**Project kick-off: drafting table stand**

Students and home draughtsmen buy a drawing board first and then look for something to put it on. We want to sell them a stand without the board, about 3,000 a year by post.

**Boards it must carry**
- From 610 x 914 mm to 787 x 1,067 mm (depth x width), weighing 6.4 to 10.4 kg, with up to 15 kg of books and instruments on top.
- The buyer fixes his board from below with 4 mm wood screws. Solid boards swell and shrink with the seasons.

**Use**
- With the board level, its underside must come down to 850 mm or lower for a high stool and rise to 900 mm or higher for standing, with at least 200 mm of travel.
- The slope runs from level to at least 50 degrees.
- Any height and slope in the range can be set by hand, without tools, and each can be changed without disturbing the other.
- It must hold its setting, and stay on its feet, with 100 N pressing down at the middle of the board's front or rear edge.
- A 40 N sideways push at the level board must neither rack nor tip it.
- The user wants somewhere to rest his feet: 200 N.
- Nothing may stick out sideways beyond the narrowest board.

**Delivery**
- One carton, at most 900 x 450 x 100 mm outside.
- At most 7 kg without packing.
- The buyer puts it together with a screwdriver.

**Making and money**
- We are a small joinery works and buy in our metalwork. The budget runs to one dedicated die or mould for the whole product.
- Works cost should stay under 60 euros, for a shop price near 170. It will stand in heated rooms and should look like furniture.

# The design

**What the board and the carton ask**

The heaviest board and its load weigh 25.4 kg, or 249 N. Leaning adds 100 N at 394 mm from the middle of the deepest board: 39.4 N m, or 19.7 N m a side with two supports. The carton leaves about 890 x 440 x 90 mm inside.

**Design decisions**

1. **Two side frames, not crossed legs.** A crossed leg laid along the carton is too short to reach 900 mm. One laid on the diagonal, about 950 mm long, stands with its feet only 300 mm apart. The lean then overturns with 24.4 N m, against 25.6 N m from a 7 kg stand and the heaviest board: almost no margin. Upright side frames can have feet 640 mm long whatever the height.

2. **Each side splits into foot, post and sliding upright.** The post is 515 mm long and the upright 619 mm, so both lie in the carton. A glued foot and post would measure 640 x 550 mm, which doesn't. The buyer therefore makes this joint: two 8 mm dowels, 64 mm apart, locate the post on the foot, and five screws draw the lap shut. The upright slides on the post's outer face, directly above the foot, and stops 16 mm short of it.

3. **18 mm beech.** The wood comes to 6.8 litres, or 4.9 kg at 0.72 kg per litre. Metal and knobs add 1.4 kg, making 6.3 kg. Feet, posts and uprights of 25 mm would add 1.4 kg and break the 7 kg limit. The price of 18 mm is that the lap screws bite only 14 mm into the foot.

4. **Two knobs in one slot set the height.** One M8 knob a side, at 2 N m, pulls about 2/(0.2 x 0.008) = 1,250 N and holds 375 N at a friction of 0.3. That carries the weight, but not the lean: even at an effective radius of 20 mm it resists 7.5 N m of the 19.7 N m. Two studs 100 mm apart take that moment in the sides of the slot. The slot is 8.5 mm wide and 337 mm long, so its ends stop the travel at 229 mm.

5. **A slotted stay holds the slope.** Clamping the pivot alone would give 1,250 N x 0.15 x 2 faces x 9 mm = 3.4 N m. A stay from the bracket, 218 mm in front of the pivot, to a bolt 170 mm below the pivot has a lever of 134 mm at its worst, with the board level. The lean asks 19.7/0.134 = 147 N of it. An M6 wing nut at 1.5 N m holds 1,250 x 0.15 x 2 faces = 375 N. The stay is 24 x 2.5 mm. Taking its slotted section over the full length and both ends as hinged, it buckles at about 615 N; at 2 mm that would be 315 N, less than the clamp holds. The slot's ends stop the board at 0 and 60 degrees.

6. **The pivot turns without being slackened.** A steel bush, 0.5 mm longer than the upright is thick, is clamped to the bracket by the pivot bolt. Bolt, bush, washer and nut turn together in the wood, so tilting doesn't undo the nut. This matters because its wings pass 3.5 mm below the board, with little room for fingers. The bush's flange is as thick as the stay, which lies between bracket and upright.

7. **Folded angle brackets carry the board.** Each is 530 mm long, so it hides under a 610 mm board. Four oblong holes let the board move across its grain. Leaning on the rear edge bends the bracket at its pivot hole with 19.7 N m, and the part of the board and its evenly spread load behind the pivot adds 12.3 N m: 32 N m over about 240 mm³ is 133 MPa, against a yield of 235 MPa for S235 steel.

8. **Three rails set the width; a cross keeps it square.** Rebated ends locate the rails, but one screw at each end is little more than a hinge. Two crossed 15 x 10 mm braces behind the posts turn a 40 N sideways push into about 76 N along each brace. The posts are 75 mm wide and the uprights 70 mm, so the braces' ends clear the uprights by 2.5 mm. The front rail, 45 x 16 mm, is the footrest: 200 N at its middle gives about 20 MPa.

9. **The knobs set the overall width.** The brackets measure 747 mm overall and the knobs 808 mm, inside the 914 mm board.

**Making**

- Foot: profiled and rounded on the router from a planed board, then drilled in a jig. One piece serves both sides.
- Posts: sawn from moulded strip and drilled in a jig, left and right.
- Uprights: the same kind of strip, with head, slot and holes routed in one set-up. The head is symmetrical, so one piece serves both sides.
- Rails and braces: moulded strip, sawn, routed at the rebates and halvings, drilled in a jig. To keep to 60 euros, only the feet are cut from wide board.
- All these wooden pieces are stained and lacquered.
- Stay: 6,000 identical flat pieces a year justify the one die.
- Brackets: laser cut and folded, because left and right differ and the die is spent.
- Stays and brackets are brass plated.
- Bush: turned from bar, zinc plated.
- Bought: knobs on shouldered studs, tee nuts, M6 carriage bolts, wing nuts, washers, rivets, dowels and screws.

**Assembly**

At the works:
1. Glue the two braces into a cross, and the dowels into the feet.
2. Press the tee nuts into the posts.
3. Rivet each stay to its bracket, with play so that it swings.

At home:
1. Push the posts onto the feet and drive the lap screws.
2. Screw on both foot rails, then the top rail.
3. Square the frame and screw on the cross.
4. Fit the uprights with washers and knobs.
5. Fit bushes, brackets, bolts and wing nuts. Tighten the pivot nuts for good.
6. Level both brackets at one height and screw on the board.

**Check against the brief**

- Height of the board's underside: met, 769 to 998 mm, 229 mm of travel.
- Slope: met, 0 to 60 degrees.
- Hand setting, each separately: met; knobs for height, the stays' wing nuts for slope.
- Board sizes and screws: met; 530 mm brackets with 4.5 mm wide holes.
- Holding weight and lean: to be tested. Four knobs should hold 1,500 N against 349 N, and each stay 375 N against 147 N, but both rest on assumed friction.
- Staying on its feet under the lean: met. The stand's own weight gives 19.6 N m against 7.7 N m.
- Sideways push: tipping met, at about 45 N with the lightest board at full height; racking to be tested.
- Footrest: met for strength, 20 MPa against roughly 100 MPa for clear beech in bending. The rail sags about 8 mm under the full load.
- Sideways projection: met, 808 mm.
- Carton: met. The glued cross measures 736 x 316 mm and the foot rails are 738 mm long. Two feet, a post and an upright side by side make the widest layer, 405 mm; the stack is about 70 mm.
- Mass: met, 6.3 kg.
- Screwdriver assembly: met; every screw in the stand has its pilot hole.
- One die: met, the stay's.
- Works cost: not costed, so the 60 euros aren't shown; joinery hours and metalwork prices must be added up before release. Shared left and right pieces, moulded strip and standard hardware serve it.

**Trade-offs and open points**

- A fore-and-aft push of about 40 N tips the stand at full height with the lightest board. This stays open: the brief names no push in that direction, so the client has yet to say what the stand must take. Longer feet would raise the figure.
- Slot play lets a slack upright rock 2.6 mm each way at the pivot.
- Until the board is on, nothing joins the two brackets.
- Leaning on a corner loads the nearer stay harder, so the test must include it.
- A loaded stand pushed to tipping puts about 46 N m on each lap. If the dowels took it all, they would see about 720 N each, 14 MPa in shear. The lap needs a load test.

design.py (build123d, millimetres) builds the pieces and their assembly, and ends with product, the parts list, where each made piece names the folder of its shop programs. Its other words: bodies: what moves as one, the first standing still; joins: how the copies of a body hold; order: each copy with the way it comes from, and how far; show: about six seconds of the product at work; set: formed after fitting; carries: the load of its use; yearly: how many are made in a year; spec: the ratings, loads, sizes and flows of such a product.

FILE: design.py
"""Knock-down wooden drafting table stand: 229 mm of height and 0 to 60 degrees of tilt."""
from math import atan2, ceil, cos, degrees, hypot, radians, sin, sqrt, tan

from build123d import *


SIDES = {"left": -1, "right": 1}
M6, M8 = 6, 8
BOARD = 18  # thickness of feet, posts and uprights
EASE = 2  # radius on the long edges of the wood
POST_X = 333  # the post's inner face; the other faces follow outward
LAP_X = POST_X + BOARD
OUTER_X = LAP_X + BOARD
POST_MID_X, FOOT_MID_X = POST_X + BOARD / 2, LAP_X + BOARD / 2

# Foot
FOOT_L, FOOT_H, FOOT_FLAT, FOOT_CORNER = 640, 130, 160, 3
SLOPE = 18
TOE_H = FOOT_H - (FOOT_L - FOOT_FLAT) / 2 * tan(radians(SLOPE))
FOOT_OUTLINE = [(-FOOT_L / 2, 0), (-FOOT_L / 2, TOE_H), (-FOOT_FLAT / 2, FOOT_H), (FOOT_FLAT / 2, FOOT_H), (FOOT_L / 2, TOE_H), (FOOT_L / 2, 0)]

# Post
POST_W, POST_BOTTOM, POST_TOP = 75, 35, 550  # wider than the upright, which slides clear of the braces' ends
LAP_Z, LAP_PITCH_Y, LAP_PITCH_Z = (POST_BOTTOM + FOOT_H) / 2, 42, 60
LAP_SCREWS = [(0, LAP_Z)] + [(i * LAP_PITCH_Y / 2, LAP_Z + k * LAP_PITCH_Z / 2) for i in (-1, 1) for k in (-1, 1)]
DOWEL_PITCH, DOWEL_DEPTH = 64, 13  # two dowels, glued in the foot and dry in the post, take the lap's shear and moment without play
LAP_DOWELS = [(0, LAP_Z + k * DOWEL_PITCH / 2) for k in (-1, 1)]
KNOBS_Z = (413, 513)  # the studs of two knobs in one slot guide the upright

# Rails: a rebate at each end sets the width of the frame
RAIL_T, REBATE = 16, 6
TONGUE = RAIL_T - REBATE
TOP_RAIL_L, TOP_RAIL_W = 2 * (LAP_X - 1), 38  # stops short of the sliding uprights
TOP_RAIL_Z = POST_TOP - TOP_RAIL_W / 2
FOOT_RAIL_L, FOOT_RAIL_W = 2 * OUTER_X, 45
FOOT_RAIL_Y = 194
FOOT_RAIL_Z = FOOT_H - (FOOT_RAIL_Y - FOOT_FLAT / 2) * tan(radians(SLOPE))

# Braces
BRACE_W, BRACE_T, BRACE_R, BRACE_ANGLE, BRACE_Z = 15, 10, 1, 22.5, 385
BRACE_RISE = POST_MID_X * tan(radians(BRACE_ANGLE))
BRACE_SCREW_AT = hypot(POST_MID_X, BRACE_RISE)
BRACE_L = 790  # runs on behind the upright, so that seven diameters of wood lie beyond each screw
HALVING_W = BRACE_W + 0.2

# Upright, at the top of its stroke
STROKE = 229
UPRIGHT_W, UPRIGHT_BOTTOM = 70, 375
PIVOT_Z, STAY_DROP = 981, 170  # at the lowest height a finger passes between the stay's wing nut and the post
CLAMP_Z = PIVOT_Z - STAY_DROP
SLOT_W, SLOT_PLAY = 8.5, 0.25  # play on each side of the M8 studs
SLOT_Z = (KNOBS_Z[0] + SLOT_PLAY, KNOBS_Z[1] + STROKE - SLOT_PLAY)  # its ends are the stops of the height
TILT, MAX_TILT = 41, 60
HEAD_R = 13  # the front flank clears the bracket at MAX_TILT; the rear one is as steep, so one piece serves both sides
PIVOT_HOLE = 12  # the pivot bush turns in it
NECK_RELIEF_D, NECK_RELIEF_L = 9.5, 3  # room for the square neck of a DIN 603 M6 bolt, in upright and bush
APEX_Z = PIVOT_Z + HEAD_R / cos(radians(MAX_TILT))
SHOULDER_Z = APEX_Z - UPRIGHT_W / 2 * tan(radians(MAX_TILT))

# Bracket, about its pivot
SHEET, BEND_R = 2, 2
STAY_T = 2.5  # the stay lies between bracket and upright; so thick that its clamp slips before it buckles
BRACKET_X = OUTER_X + STAY_T
BRACKET_L, FLANGE_W, WEB_H, BRACKET_CORNER = 530, 19, 26, 2
PIVOT_DROP = 17  # pivot and rivet, below the face that carries the board; the pivot's wing nut is tightened once, before the board goes on
OBLONG_L, OBLONG_W, OBLONG_IN, OBLONG_PITCH, OBLONGS = 10, 4.5, 10.5, 152, 4  # for 4 mm board screws
RIVET_ARM, RIVET_HOLE = 218, 5.2
NECK_W = 6.6  # square pivot hole and stay's slot: each keys the neck of a DIN 603 M6 bolt


def on_bracket(arm, tilt):
    """y and z of a point that lies so far in front of the pivot."""
    return -arm * cos(radians(tilt)), PIVOT_Z - arm * sin(radians(tilt))


def reach(tilt):
    """From the rivet to the stay's clamp bolt."""
    y, z = on_bracket(RIVET_ARM, tilt)
    return hypot(y, z - CLAMP_Z)


# Stay, about its rivet: the ends of its slot are the stops of the tilt
STAY_W, STAY_L, STAY_CORNER = 24, 310, 3  # slot and tail have no spare length beyond the level position
STAY_SLOT_R, NECK_PLAY = 1.5, (NECK_W - M6) / 2
NECK_END = M6 / 2 + STAY_SLOT_R - sqrt(STAY_SLOT_R**2 - (STAY_SLOT_R - NECK_PLAY)**2)  # the neck stops in the slot's corners
STAY_SLOT = (reach(MAX_TILT) - NECK_END, reach(0) + NECK_END)
RIVET_Y, RIVET_Z = on_bracket(RIVET_ARM, TILT)
STAY_ANGLE = degrees(atan2(CLAMP_Z - RIVET_Z, -RIVET_Y))

# Pivot bush: the wing nut clamps it to the bracket, so bolt, bush, washer and nut turn as one and the nut stays tight
BUSH_D, BUSH_L = PIVOT_HOLE - 0.3, BOARD + 0.5  # longer than the upright is thick
BUSH_FLANGE_D, BUSH_BORE, BUSH_CHAMFER = 18, 6.2, 0.5  # the flange is as thick as the stay

# Bought parts
POST_SCREW, RAIL_SCREW = (4, 32), (4.5, 40)  # countersunk wood screws: diameter, length
BRACE_SCREW, PAN_D, PAN_H = (3.5, 32), 6.6, 2.9  # a pan head doesn't wedge the thin brace apart
PILOT, CLEARANCE = {POST_SCREW: 2.8, RAIL_SCREW: 3.2, BRACE_SCREW: 2.5}, {POST_SCREW: 4.5, RAIL_SCREW: 5, BRACE_SCREW: 3.8}
PILOT_EXTRA = 1
DOWEL_D, DOWEL_L, DOWEL_FLUTES, DOWEL_FLUTE_R, DOWEL_CHAMFER = 8, 25, 16, 0.4, 1
PITCH = {M6: 1, M8: 1.25}
BOLT_L, BOLT_THREAD, BOLT_SHANK, BOLT_HEAD_D, BOLT_HEAD_H, BOLT_NECK, BOLT_HOLE = 35, 18, 5.35, 16, 3.5, 4, 6.5  # DIN 603 M6
NUT_WASHER, KNOB_WASHER = (6.4, 18, 1.6), (8.4, 24, 2)  # bore, outside, thickness
WING_SPAN, WING_H, WING_T, BOSS_D, NOSE_D, BOSS_H = 27, 13.5, 2.5, 11, 9, 4.5  # M6, American form
TEE_H, TEE_FLANGE_D, TEE_T, TEE_BARREL_D, PRONG_L, PRONG_W = 11, 22, 1.5, 9.8, 7, 4.5  # M8
TEE_HOLE = TEE_BARREL_D - 0.1  # the tee nuts are pressed in at the factory
KNOB_D, KNOB_H, KNOB_EDGE, KNOB_INNER_EDGE = 48, 16, 6, 4
FLUTES, FLUTE_R, FLUTE_DEPTH = 12, 5, 1.3
STEM_D, STEM_OUT, STEM_CHAMFER = 12, 17, 0.5
STEM_IN, STUD_L, STUD_THREAD = 12, 40, 20  # the stud is plain where it passes the slot
RIVET_D, RIVET_GRIP, RIVET_HEAD_D, RIVET_HEAD_H = 5, 4.8, 9, 1.5  # semi-tubular: its shank doesn't swell, and the stay swings in the spare grip
RIVET_BORE, ROLL_D, ROLL_H = 3.5, 7.5, 1

UP, DOWN = (Align.CENTER, Align.CENTER, Align.MIN), (Align.CENTER, Align.CENTER, Align.MAX)


def pilot_depth(screw, through):
    return screw[1] - through + PILOT_EXTRA


def pilot_hole(screw, through):
    Hole(PILOT[screw] / 2, pilot_depth(screw, through))


def screw_hole(screw):
    CounterSinkHole(CLEARANCE[screw] / 2, screw[0], counter_sink_angle=90)


def make_foot():
    """Lies flat: x along the foot, y up, its inner face on z = 0."""
    with BuildPart() as foot:
        with BuildSketch() as outline:
            Polygon(*reversed(FOOT_OUTLINE), align=None)
            fillet(outline.vertices(), FOOT_CORNER)
        extrude(amount=BOARD)
        fillet(foot.edges().filter_by(Plane.XY), EASE)
        with Locations(*[Pos(x, y) * Rot(X=180) for x, y in LAP_SCREWS]):
            pilot_hole(POST_SCREW, BOARD)
        with Locations(*[Pos(x, y) * Rot(X=180) for x, y in LAP_DOWELS]):
            Hole(DOWEL_D / 2, DOWEL_DEPTH)
        with Locations(*[Pos(end * FOOT_RAIL_Y, FOOT_RAIL_Z, BOARD / 2) * Rot(Z=-end * SLOPE) * Rot(X=-90) for end in (-1, 1)]):
            pilot_hole(RAIL_SCREW, TONGUE)
    return foot.part


def post(side):
    """Stands upright about the z axis, at its height above the floor."""
    with BuildPart() as part:
        with BuildSketch(Plane.XY.offset(POST_BOTTOM)):
            RectangleRounded(BOARD, POST_W, EASE)
        extrude(amount=POST_TOP - POST_BOTTOM)
        with Locations(*[Pos(-side * BOARD / 2, y, z) * Rot(Y=-side * 90) for y, z in LAP_SCREWS]):
            screw_hole(POST_SCREW)
        with Locations(*[Pos(side * BOARD / 2, y, z) * Rot(Y=side * 90) for y, z in LAP_DOWELS]):
            Hole(DOWEL_D / 2, DOWEL_DEPTH)
        with Locations(*[Pos(Z=z) * Rot(Y=90) for z in KNOBS_Z]):
            Hole(TEE_HOLE / 2)
        with Locations(Pos(0, -POST_W / 2, TOP_RAIL_Z) * Rot(X=90)):
            pilot_hole(RAIL_SCREW, TONGUE)
        with Locations(*[Pos(0, POST_W / 2, BRACE_Z + k * BRACE_RISE) * Rot(X=-90) for k in (-1, 1)]):
            pilot_hole(BRACE_SCREW, BRACE_T)
    return part.part


def make_left_post():
    return post(-1)


def make_right_post():
    return post(1)


def make_upright():
    """Lies flat: y is the height above the floor, its inner face is on z = 0."""
    with BuildPart() as upright:
        with BuildSketch() as outline:
            Polygon((-UPRIGHT_W / 2, UPRIGHT_BOTTOM), (UPRIGHT_W / 2, UPRIGHT_BOTTOM), (UPRIGHT_W / 2, SHOULDER_Z),
                    (0, APEX_Z), (-UPRIGHT_W / 2, SHOULDER_Z), align=None)
            fillet(outline.vertices().sort_by(Axis.Y)[-1], HEAD_R)
            SlotCenterPoint((0, sum(SLOT_Z) / 2), (0, SLOT_Z[1]), SLOT_W, mode=Mode.SUBTRACT)
        extrude(amount=BOARD)
        with BuildSketch(Plane.XZ):
            RectangleRounded(UPRIGHT_W, BOARD, EASE, align=(Align.CENTER, Align.MIN))
        extrude(amount=-APEX_Z, mode=Mode.INTERSECT)
        with Locations((0, CLAMP_Z, BOARD)):
            CounterBoreHole(BOLT_HOLE / 2, NECK_RELIEF_D / 2, NECK_RELIEF_L)
        with Locations((0, PIVOT_Z, BOARD)):
            Hole(PIVOT_HOLE / 2)
    return upright.part


def rail(length, width, shoulder_x, screw_x):
    """Lies along x, the floors of its rebates on z = 0."""
    with BuildPart() as part:
        with BuildSketch(Plane.YZ), Locations((0, TONGUE - RAIL_T / 2)):
            RectangleRounded(width, RAIL_T, EASE)
        extrude(amount=length / 2, both=True)
        with GridLocations(2 * shoulder_x + BOARD, 0, 2, 1):
            Box(BOARD, width, REBATE, align=DOWN, mode=Mode.SUBTRACT)
        with Locations((-screw_x, 0, TONGUE), (screw_x, 0, TONGUE)):
            screw_hole(RAIL_SCREW)
    return part.part


def make_top_rail():
    return rail(TOP_RAIL_L, TOP_RAIL_W, POST_X, POST_MID_X)


def make_foot_rail():
    return rail(FOOT_RAIL_L, FOOT_RAIL_W, LAP_X, FOOT_MID_X)


def make_brace():
    """Lies along x, the floor of its halving on z = 0. One piece serves twice."""
    with BuildPart() as brace:
        with BuildSketch(Plane.YZ):
            RectangleRounded(BRACE_W, BRACE_T, BRACE_R)
        extrude(amount=BRACE_L / 2, both=True)
        Box(4 * BRACE_W, HALVING_W, BRACE_T, rotation=(0, 0, -2 * BRACE_ANGLE), align=UP, mode=Mode.SUBTRACT)
        with GridLocations(2 * BRACE_SCREW_AT, 0, 2, 1):
            Hole(CLEARANCE[BRACE_SCREW] / 2)
    return brace.part


def make_right_bracket():
    """Level, along y; the origin is the pivot, on the inner face of the web."""
    tip, foot, under = SHEET - FLANGE_W, PIVOT_DROP - WEB_H, PIVOT_DROP - SHEET
    with BuildPart() as bracket:
        with BuildSketch(Plane.XZ) as angle:
            Polygon((0, foot), (SHEET, foot), (SHEET, PIVOT_DROP), (tip, PIVOT_DROP), (tip, under), (0, under), align=None)
            fillet(angle.vertices().sort_by_distance((0, under, 0))[0], BEND_R)
            fillet(angle.vertices().sort_by_distance((SHEET, PIVOT_DROP, 0))[0], BEND_R + SHEET)
        extrude(amount=BRACKET_L / 2, both=True)
        fillet(bracket.edges().filter_by(lambda edge: abs(edge.length - SHEET) < 0.01), BRACKET_CORNER)
        with BuildSketch(Plane.XY.offset(PIVOT_DROP)), Locations((SHEET - OBLONG_IN, 0)), GridLocations(0, OBLONG_PITCH, 1, OBLONGS):
            SlotOverall(OBLONG_L, OBLONG_W, rotation=90)
        extrude(amount=-SHEET, mode=Mode.SUBTRACT)
        with BuildSketch(Plane.YZ):
            Rectangle(NECK_W, NECK_W)
            with Locations((-RIVET_ARM, 0)):
                Circle(RIVET_HOLE / 2)
        extrude(amount=SHEET, mode=Mode.SUBTRACT)
    return bracket.part


def make_left_bracket():
    return mirror(make_right_bracket(), Plane.YZ)


def make_stay():
    """Lies flat along x, from its rivet."""
    with BuildPart() as stay:
        with BuildSketch() as outline:
            Rectangle(STAY_L, STAY_W, align=(Align.MIN, Align.CENTER))
            fillet(outline.vertices().group_by(Axis.X)[-1], STAY_CORNER)
            Circle(STAY_W / 2)
            Circle(RIVET_HOLE / 2, mode=Mode.SUBTRACT)
            with Locations((sum(STAY_SLOT) / 2, 0)):
                RectangleRounded(STAY_SLOT[1] - STAY_SLOT[0], NECK_W, STAY_SLOT_R, mode=Mode.SUBTRACT)
        extrude(amount=STAY_T)
    return stay.part


def make_pivot_bush():
    """The flange stands on z = 0, the upright's outer face."""
    with BuildPart() as bush:
        Cylinder(BUSH_FLANGE_D / 2, STAY_T, align=UP)
        Cylinder(BUSH_D / 2, BUSH_L, align=DOWN)
        chamfer(bush.edges().sort_by(Axis.Z)[0], BUSH_CHAMFER)
        with Locations((0, 0, STAY_T)):
            CounterBoreHole(BUSH_BORE / 2, NECK_RELIEF_D / 2, NECK_RELIEF_L)
    return bush.part


def make_knob():
    """Its inner face lies on z = 0."""
    with BuildPart() as knob:
        Cylinder(KNOB_D / 2, KNOB_H, align=UP)
        fillet(knob.edges().sort_by(Axis.Z)[-1], KNOB_EDGE)
        fillet(knob.edges().sort_by(Axis.Z)[0], KNOB_INNER_EDGE)
        with PolarLocations(KNOB_D / 2 + FLUTE_R - FLUTE_DEPTH, FLUTES, start_angle=180 / FLUTES):
            Cylinder(FLUTE_R, KNOB_H, align=UP, mode=Mode.SUBTRACT)
        Cylinder(STEM_D / 2, STEM_IN, align=UP, mode=Mode.SUBTRACT)
    return knob.part


def make_knob_stem():
    """Its shoulder bears on z = 0, and its stud points down."""
    with BuildPart() as stem:
        Cylinder(STEM_D / 2, STEM_OUT + STEM_IN, align=UP)
        chamfer(stem.edges().sort_by(Axis.Z)[0], STEM_CHAMFER)
        Cylinder(M8 / 2, STUD_L, align=DOWN)
        chamfer(stem.edges().sort_by(Axis.Z)[0], 0.6 * PITCH[M8])
    return stem.part


def make_tee_nut():
    """The flange stands on z = 0, notched where its four prongs are bent down."""
    r = TEE_FLANGE_D / 2
    with BuildPart() as nut:
        with BuildSketch():
            Circle(r)
            with PolarLocations(0, 4):
                Polygon((r - PRONG_W, 0), (r + TEE_T, 0), (r, PRONG_L), align=None, mode=Mode.SUBTRACT)
        extrude(amount=TEE_T)
        Cylinder(TEE_BARREL_D / 2, TEE_H - TEE_T, align=DOWN)  # the prongs, which bury themselves in the wood, are left undrawn
        Hole(M8 / 2)
    return nut.part


def make_dowel():
    with BuildPart() as dowel:
        Cylinder(DOWEL_D / 2, DOWEL_L)
        chamfer(dowel.edges().filter_by(GeomType.CIRCLE), DOWEL_CHAMFER)
        with PolarLocations(DOWEL_D / 2, DOWEL_FLUTES, start_angle=180 / DOWEL_FLUTES):
            Cylinder(DOWEL_FLUTE_R, DOWEL_L, mode=Mode.SUBTRACT)
    return dowel.part


def cross_recess(d):
    with BuildPart() as recess:
        with BuildSketch(Plane.XZ, Plane.YZ):
            Polygon((-0.55 * d, 0), (-0.15 * d, -0.55 * d), (0.15 * d, -0.55 * d), (0.55 * d, 0), align=None)
        extrude(amount=0.11 * d, both=True)
    return recess.part


def make_wood_screw(screw):
    d, length = screw
    with BuildPart() as part:
        with BuildSketch(Plane.XZ):
            Polygon((0, 0), (0, -length), (0.04 * d, -length), (d / 2, 1.2 * d - length), (d / 2, -d / 2), (d, 0), align=None)
        revolve(axis=Axis.Z)
        add(cross_recess(d), mode=Mode.SUBTRACT)
    return part.part


def make_pan_screw(screw):
    d, length = screw
    with BuildPart() as part:
        Cylinder(PAN_D / 2, PAN_H, align=UP)
        fillet(part.edges().sort_by(Axis.Z)[-1], PAN_H / 2)
        with BuildSketch(Plane.XZ):
            Polygon((0, 0), (0, -length), (0.1 * d, -length), (d / 2, 0.8 * d - length), (d / 2, 0), align=None)
        revolve(axis=Axis.Z)
        add(cross_recess(d).moved(Pos(Z=PAN_H)), mode=Mode.SUBTRACT)
    return part.part


def make_carriage_bolt():
    dome = (BOLT_HEAD_D**2 / 4 + BOLT_HEAD_H**2) / (2 * BOLT_HEAD_H)
    with BuildPart() as bolt:
        with Locations((0, 0, BOLT_HEAD_H - dome)):
            Sphere(dome)
        split(bisect_by=Plane.XY, keep=Keep.TOP)
        Box(M6, M6, BOLT_NECK, align=DOWN)
        Cylinder(BOLT_SHANK / 2, BOLT_L - BOLT_THREAD, align=DOWN)
        with Locations((0, 0, BOLT_THREAD - BOLT_L)):
            Cylinder(M6 / 2, BOLT_THREAD, align=DOWN)
        chamfer(bolt.edges().sort_by(Axis.Z)[0], 0.6 * PITCH[M6])
    return bolt.part


def make_wing_nut():
    with BuildPart() as nut:
        with BuildSketch(Plane.XZ) as wing:
            Polygon((0.55 * M6, 0.15 * BOSS_H), (0.3 * WING_SPAN, 0.25 * BOSS_H), (WING_SPAN / 2, 0.6 * WING_H), (WING_SPAN / 2, WING_H),
                    (0.34 * WING_SPAN, WING_H), (NOSE_D / 2, 0.95 * BOSS_H), (0.55 * M6, 0.95 * BOSS_H), align=None)
            fillet(wing.vertices().filter_by_position(Axis.Y, BOSS_H, WING_H), 0.06 * WING_SPAN)
        extrude(amount=WING_T / 2, both=True)
        fillet(nut.edges().group_by(Axis.Y)[0] + nut.edges().group_by(Axis.Y)[-1], WING_T / 4)
        mirror(about=Plane.YZ)
        Cone(BOSS_D / 2, NOSE_D / 2, BOSS_H, align=UP)
        Hole(M6 / 2)
    return nut.part


def make_washer(bore, outside, thickness):
    with BuildPart() as washer:
        Cylinder(outside / 2, thickness, align=UP)
        Hole(bore / 2)
    return washer.part


def make_rivet():
    """As set: the head stands on z = 0, and the hollow tip is rolled over."""
    rise = 0.75 * RIVET_HEAD_H
    dome = (RIVET_HEAD_D**2 / 4 + rise**2) / (2 * rise)
    with BuildPart() as rivet:
        Cylinder(RIVET_HEAD_D / 2, RIVET_HEAD_H, align=UP)
        with Locations((0, 0, RIVET_HEAD_H - dome)):
            Sphere(dome, mode=Mode.INTERSECT)
        Cylinder(RIVET_D / 2, RIVET_GRIP, align=DOWN)
        with Locations((0, 0, -RIVET_GRIP)):
            Cylinder(ROLL_D / 2, ROLL_H, align=DOWN)
        fillet(rivet.edges().sort_by(Axis.Z)[0], 0.8 * ROLL_H)
        with Locations((0, 0, -RIVET_GRIP - ROLL_H)):
            Cylinder(RIVET_BORE / 2, 2 * ROLL_H, align=UP, mode=Mode.SUBTRACT)
    return rivet.part


def outward(side, x, y=0, z=0):
    """A place on one side of the stand, with its z pointing outward and its y up."""
    return Plane((side * x, y, z), x_dir=(0, side, 0), z_dir=(side, 0, 0)).location


def inward(side, x, y=0, z=0):
    return outward(side, x, y, z) * Rot(Y=180)


if __name__ == "__main__":
    foot, upright, foot_rail, brace, stay = make_foot(), make_upright(), make_foot_rail(), make_brace(), make_stay()
    knob, stem, tee_nut, wing_nut, rivet = make_knob(), make_knob_stem(), make_tee_nut(), make_wing_nut(), make_rivet()
    post_screw, rail_screw, brace_screw = make_wood_screw(POST_SCREW), make_wood_screw(RAIL_SCREW), make_pan_screw(BRACE_SCREW)
    bush, bolt, dowel = make_pivot_bush(), make_carriage_bolt(), make_dowel()
    nut_washer, knob_washer = make_washer(*NUT_WASHER), make_washer(*KNOB_WASHER)

    both = SIDES.values()
    clamps = [(side, z) for side in both for z in KNOBS_Z]
    nuts_at = [inward(side, x, 0, z) * Rot(Z=-side * turn) for side in both for x, z, turn in ((OUTER_X - BUSH_L, PIVOT_Z, TILT), (LAP_X, CLAMP_Z, 90 * (side > 0)))]
    top_rail_at = Pos(0, -POST_W / 2, TOP_RAIL_Z) * Rot(X=90)
    foot_rails_at = [Pos(0, end * FOOT_RAIL_Y, FOOT_RAIL_Z) * Rot(X=-end * SLOPE) for end in (-1, 1)]
    braces_at = [Pos(0, POST_W / 2 + BRACE_T / 2, BRACE_Z) * Rot(Z=turn) * Rot(X=-90) * Rot(Z=BRACE_ANGLE) for turn in (180, 0)]
    stem_x = OUTER_X + KNOB_WASHER[2]

    assembly = Compound(children=[
        *[outward(side, LAP_X) * foot for side in both],  # Foot
        Pos(X=-POST_MID_X) * make_left_post(),  # Left post-1
        Pos(X=POST_MID_X) * make_right_post(),  # Right post-1
        top_rail_at * make_top_rail(),  # Top rail-1
        *[at * foot_rail for at in foot_rails_at],  # Foot rail
        *[at * brace for at in braces_at],  # Brace
        *[outward(side, LAP_X) * upright for side in both],  # Upright
        Pos(-BRACKET_X, 0, PIVOT_Z) * Rot(X=TILT) * make_left_bracket(),  # Left bracket-1
        Pos(BRACKET_X, 0, PIVOT_Z) * Rot(X=TILT) * make_right_bracket(),  # Right bracket-1
        *[outward(side, OUTER_X, RIVET_Y, RIVET_Z) * Rot(Z=90 + side * (STAY_ANGLE - 90)) * stay for side in both],  # Stay
        *[inward(side, OUTER_X, RIVET_Y, RIVET_Z) * rivet for side in both],  # Rivet
        *[outward(side, OUTER_X, 0, PIVOT_Z) * bush for side in both],  # Pivot bush
        *[outward(side, BRACKET_X + SHEET, 0, PIVOT_Z) * Rot(Z=side * TILT) * bolt for side in both],  # Pivot bolt
        *[outward(side, BRACKET_X, 0, CLAMP_Z) * Rot(Z=side * STAY_ANGLE) * bolt for side in both],  # Stay bolt
        *[at * nut_washer for at in nuts_at],  # Nut washer
        *[at * Pos(Z=NUT_WASHER[2]) * wing_nut for at in nuts_at],  # Wing nut
        *[inward(side, POST_X, 0, z) * Rot(Z=45) * tee_nut for side, z in clamps],  # Tee nut
        *[outward(side, OUTER_X, 0, z) * knob_washer for side, z in clamps],  # Knob washer
        *[outward(side, stem_x, 0, z) * stem for side, z in clamps],  # Knob stem
        *[outward(side, stem_x + STEM_OUT, 0, z) * knob for side, z in clamps],  # Knob
        *[outward(side, LAP_X, y, z) * dowel for side in both for y, z in LAP_DOWELS],  # Dowel
        *[inward(side, POST_X, y, z) * post_screw for side in both for y, z in LAP_SCREWS],  # Post screw
        *[Pos(side * POST_MID_X, POST_W / 2 + BRACE_T, BRACE_Z + k * BRACE_RISE) * Rot(X=-90) * brace_screw for side in both for k in (-1, 1)],  # Brace screw
        *[at * Pos(side * FOOT_MID_X, 0, TONGUE) * rail_screw for at in foot_rails_at for side in both],  # Rail screw
        *[top_rail_at * Pos(side * POST_MID_X, 0, TONGUE) * rail_screw for side in both],  # Rail screw
    ])


def copies(name, *numbers):
    return [f"{name}-{n}" for n in numbers]


def wood(folder):
    return {"folder": folder, "material": "beech", "finish": "#96480f stained beech"}


def plated(folder, material):
    return {"folder": folder, "material": material, "finish": "#e8b830 brass"}


def thread(male, d, start, end):
    return [{"male": male, "d": d, "pitch": PITCH[d], "from": [0, 0, start], "to": [0, 0, end]}]


def large_washer(d, size, grams):
    return {"bought": f"large or penny washer ISO7093 M{d}, {size[1]} x {size[2]}, zinc steel", "material": "mild steel", "finish": "zinc steel", "grams": grams}


def hand_nut(body, on, at, axis, d, engaged):
    """A knob or wing nut that unscrews along its axis, right off its thread."""
    return {"name": body, "type": "screw", "on": on, "moves": body, "at": at, "axis": axis, "pitch": PITCH[d],
            "range": [0, 360 * ceil(engaged / PITCH[d])], "comes_out": True}


def mechanism(name, side, n):
    """Bodies, joints, stops, loop and steps of assembly of one side; n numbers its copies."""
    a, b = 2 * n - 1, 2 * n
    post, bracket, upright, stay = f"{name.title()} post-1", f"{name.title()} bracket-1", f"Upright-{n}", f"Stay-{n}"
    out, back, x = [side, 0, 0], [-side, 0, 0], side * OUTER_X
    knobs, nuts = {f"{name} lower knob": a, f"{name} upper knob": b}, {f"{name} pivot nut": a, f"{name} stay nut": b}
    proud = BOLT_L - STAY_T - BOARD - NUT_WASHER[2]  # of the stay bolt, beyond its washer
    along = [0, cos(radians(STAY_ANGLE)), sin(radians(STAY_ANGLE))]
    return {
        # The stay's slot keys its bolt, which therefore swings with the stay in the upright's round hole.
        "bodies": {f"{name} upright": [upright, f"Nut washer-{b}"],
                   f"{name} bracket": [bracket, f"Pivot bolt-{n}", f"Pivot bush-{n}", f"Nut washer-{a}", f"Rivet-{n}"],
                   f"{name} stay": [stay], f"{name} stay bolt": [f"Stay bolt-{n}"], **{nut: [f"Wing nut-{k}"] for nut, k in nuts.items()},
                   **{knob: [f"Knob-{k}", f"Knob stem-{k}"] for knob, k in knobs.items()}},
        "joins": [join for k in (a, b) for join in ([f"Tee nut-{k}", post, "press"], [f"Dowel-{k}", f"Foot-{n}", "glue"])],
        "joints": [
            {"name": f"{name} height", "type": "slide", "on": "frame", "moves": f"{name} upright", "at": [side * LAP_X, 0, KNOBS_Z[1]], "axis": [0, 0, 1],
             "range": [-STROKE, 0], "after": dict.fromkeys(knobs, SLACKEN), "holds_by": [upright, post]},
            {"name": f"{name} tilt", "type": "hinge", "on": f"{name} upright", "moves": f"{name} bracket", "at": [x, 0, PIVOT_Z], "axis": [1, 0, 0],
             "range": [-TILT, MAX_TILT - TILT], "after": {f"{name} stay nut": SLACKEN}, "holds_by": [stay, upright]},
            {"name": f"{name} stay bolt", "type": "hinge", "on": f"{name} upright", "moves": f"{name} stay bolt", "at": [x, 0, CLAMP_Z], "axis": [1, 0, 0]},
            {"name": f"{name} stay", "type": "hinge", "on": f"{name} bracket", "moves": f"{name} stay", "at": [x, RIVET_Y, RIVET_Z], "axis": [1, 0, 0]},
            *[hand_nut(knob, "frame", [x, 0, z], out, M8, STUD_L - KNOB_WASHER[2] - 2 * BOARD + TEE_H - TEE_T) for knob, z in zip(knobs, KNOBS_Z)],
            hand_nut(f"{name} pivot nut", f"{name} bracket", [side * LAP_X, 0, PIVOT_Z], back, M6, proud - SHEET),
            hand_nut(f"{name} stay nut", f"{name} stay bolt", [side * LAP_X, 0, CLAMP_Z], back, M6, proud)],
        "stops": [*[{"joint": f"{name} height", "at": at, "between": [upright, f"Knob stem-{k}"]} for at, k in ((0, a), (-STROKE, b))],
                  *[{"joint": f"{name} tilt", "at": at - TILT, "between": [stay, f"Stay bolt-{n}"]} for at in (0, MAX_TILT)]],
        "loops": [{"between": [f"{name} stay", f"{name} stay bolt"], "type": "slot", "at": [x, end * along[1], CLAMP_Z + end * along[2]], "axis": [1, 0, 0], "along": along}
                  for end in (-M6 / 2, M6 / 2)],  # both ends of the square neck run in the slot
        "side frame": [
            {"put": copies("Dowel", a, b), "from": back, "travel": 20},
            {"group": f"{name} post", "steps": [{"put": [post]}, {"put": copies("Tee nut", a, b), "from": back, "travel": 15}]},
            {"put": [f"@{name} post"], "from": back, "travel": 20},
            {"put": copies("Post screw", *range(5 * n - 4, 5 * n + 1)), "from": back, "travel": 35}],
        "order": [
            {"put": [upright], "from": out, "travel": 40},
            {"put": copies("Knob washer", a, b), "from": out, "travel": 20},
            *[{"put": [f"Knob-{k}", f"Knob stem-{k}"], "from": out, "travel": 45} for k in (a, b)],
            {"put": [f"Pivot bush-{n}"], "from": out, "travel": 25},
            {"group": f"{name} arm", "steps": [{"put": [bracket]}, {"put": [stay], "from": back, "travel": 25}, {"put": [f"Rivet-{n}"], "from": back, "travel": 15}]},
            {"put": [f"@{name} arm"], "from": out, "travel": 30},
            {"put": [f"Pivot bolt-{n}", f"Stay bolt-{n}"], "from": out, "travel": 40},
            {"put": copies("Nut washer", a, b), "from": back, "travel": 20},
            {"put": copies("Wing nut", a, b), "from": back, "travel": 20}]}


def on_both_sides(**moves):
    return {f"{name} {joint.replace('_', ' ')}": value for name in SIDES for joint, value in moves.items()}


SLACKEN = 180  # half a turn frees a clamp
LEAN, DEEPEST_BOARD = 100, 787  # newtons on the edge of the buyer's board, and that board's depth
PUSH = 50  # newtons level at the board: about what tips the stand with nothing but the board on it
LEFT, RIGHT = mechanism("left", -1, 1), mechanism("right", 1, 2)
BRASS_PLATED = {"material": "mild steel", "finish": "brass"}
KNOB_UNIT = f"fluted clamp knob {KNOB_D}, shouldered stud M{M8} x {STUD_L}"
CARRIAGE_BOLT = {"bought": f"carriage bolt M{M6} x {BOLT_L}, DIN 603, class 4.6, zinc plated", "material": "zinc steel", "finish": "zinc steel", "grams": 9.6,
                 "threads": thread(True, M6, -BOLT_L, BOLT_THREAD - BOLT_L)}
FRONT_SLOPE, REAR_SLOPE = ([0, end * sin(radians(SLOPE)), cos(radians(SLOPE))] for end in (-1, 1))

product = {
    "name": "Drafting table stand",
    "yearly": 3000,
    "pieces": {
        "Foot": wood("foot"), "Left post": wood("left_post"), "Right post": wood("right_post"), "Upright": wood("upright"),
        "Top rail": wood("top_rail"), "Foot rail": wood("foot_rail"), "Brace": wood("brace"),
        "Left bracket": plated("left_bracket", "mild steel S235"), "Right bracket": plated("right_bracket", "mild steel S235"),
        "Stay": plated("stay", "steel DC01"),
        "Pivot bush": {"folder": "pivot_bush", "material": "free-cutting steel 11SMnPb30", "finish": "zinc steel"},
        "Knob": {"bought": KNOB_UNIT, "material": "PA6", "finish": "black plastic", "grams": 22},
        "Knob stem": {"bought": KNOB_UNIT, **BRASS_PLATED, "grams": 41, "threads": thread(True, M8, -STUD_L, STUD_THREAD - STUD_L)},
        "Tee nut": {"bought": f"tee nut M{M8} x {TEE_H}, four prongs, steel", **BRASS_PLATED, "grams": 6.1,
                    "threads": thread(False, M8, TEE_T - TEE_H, TEE_T)},
        "Pivot bolt": CARRIAGE_BOLT, "Stay bolt": CARRIAGE_BOLT,
        "Knob washer": large_washer(M8, KNOB_WASHER, 6.2), "Nut washer": large_washer(M6, NUT_WASHER, 2.8),
        "Wing nut": {"bought": f"wing nut, American form, M{M6}, span {WING_SPAN}, steel", **BRASS_PLATED, "grams": 4.4,
                     "threads": thread(False, M6, 0, BOSS_H)},
        "Rivet": {"bought": "semi-tubular rivet 5 x 8, oval head, steel, grips 5.0", "material": "zinc steel", "finish": "zinc steel", "grams": 1.4, "set": True},
        "Dowel": {"bought": f"wood dowel {DOWEL_D} x {DOWEL_L}, beech, fluted", "material": "beech", "finish": "beech", "grams": 0.84},
        "Post screw": {"bought": "WOOD %gx%g" % POST_SCREW, **BRASS_PLATED}, "Rail screw": {"bought": "WOOD %gx%g" % RAIL_SCREW, **BRASS_PLATED},
        "Brace screw": {"bought": "TAPPING %gx%g" % BRACE_SCREW},
    },
    "bodies": {"frame": copies("Foot", 1, 2), **LEFT["bodies"], **RIGHT["bodies"]},
    "joins": [["Brace-1", "Brace-2", "glue"], *LEFT["joins"], *RIGHT["joins"]],
    **{key: LEFT[key] + RIGHT[key] for key in ("joints", "stops", "loops")},
    "order": [
        {"put": copies("Foot", 1, 2)},
        *LEFT["side frame"], *RIGHT["side frame"],
        {"put": ["Foot rail-1"], "from": FRONT_SLOPE, "travel": 30},
        {"put": copies("Rail screw", 1, 2), "from": FRONT_SLOPE, "travel": 45},
        {"put": ["Foot rail-2"], "from": REAR_SLOPE, "travel": 30},
        {"put": copies("Rail screw", 3, 4), "from": REAR_SLOPE, "travel": 45},
        {"put": ["Top rail-1"], "from": [0, -1, 0], "travel": 30},
        {"put": copies("Rail screw", 5, 6), "from": [0, -1, 0], "travel": 45},
        {"group": "cross", "steps": [{"put": ["Brace-2"]}, {"put": ["Brace-1"], "from": [0, 1, 0], "travel": 15}]},
        {"put": ["@cross"], "from": [0, 1, 0], "travel": 30},
        {"put": copies("Brace screw", 1, 2, 3, 4), "from": [0, 1, 0], "travel": 35},
        *LEFT["order"], *RIGHT["order"],
    ],
    "show": [
        {"move": on_both_sides(stay_nut=SLACKEN, lower_knob=SLACKEN, upper_knob=SLACKEN), "seconds": 0.6},
        {"move": on_both_sides(tilt=-TILT), "seconds": 1.2},
        {"move": on_both_sides(height=-STROKE), "seconds": 1.2},
        {"move": on_both_sides(tilt=MAX_TILT - TILT), "seconds": 1.3},
        {"move": on_both_sides(height=0, tilt=0), "seconds": 1.2},
        {"move": on_both_sides(stay_nut=0, lower_knob=0, upper_knob=0), "seconds": 0.6},
    ],
    "carries": [{"on": ["Left bracket-1", "Right bracket-1"], "newtons": 250}],  # the largest board and 15 kg
    "spec": {"loads": [
        # Leaning on the board's front or rear edge, as the same moment at the brackets' ends
        *[{"on": f"{name.title()} bracket-1", "newtons": round(LEAN / 2 * DEEPEST_BOARD / BRACKET_L), "way": [0, 0, -1],
           "at": [side * BRACKET_X, *on_bracket(end * BRACKET_L / 2, TILT)]} for name, side in SIDES.items() for end in (1, -1)],
        # A push at the board, fore and aft and sideways
        *[{"on": f"Upright-{n}", "newtons": PUSH, "way": way, "at": [side * FOOT_MID_X, 0, PIVOT_Z]} for n, side, way in ((1, -1, [0, 1, 0]), (2, 1, [-1, 0, 0]))],
        # Two feet resting on the front rail
        {"on": "Foot rail-1", "newtons": 200, "way": [0, 0, -1], "at": [0, -FOOT_RAIL_Y, FOOT_RAIL_Z]}]},
}
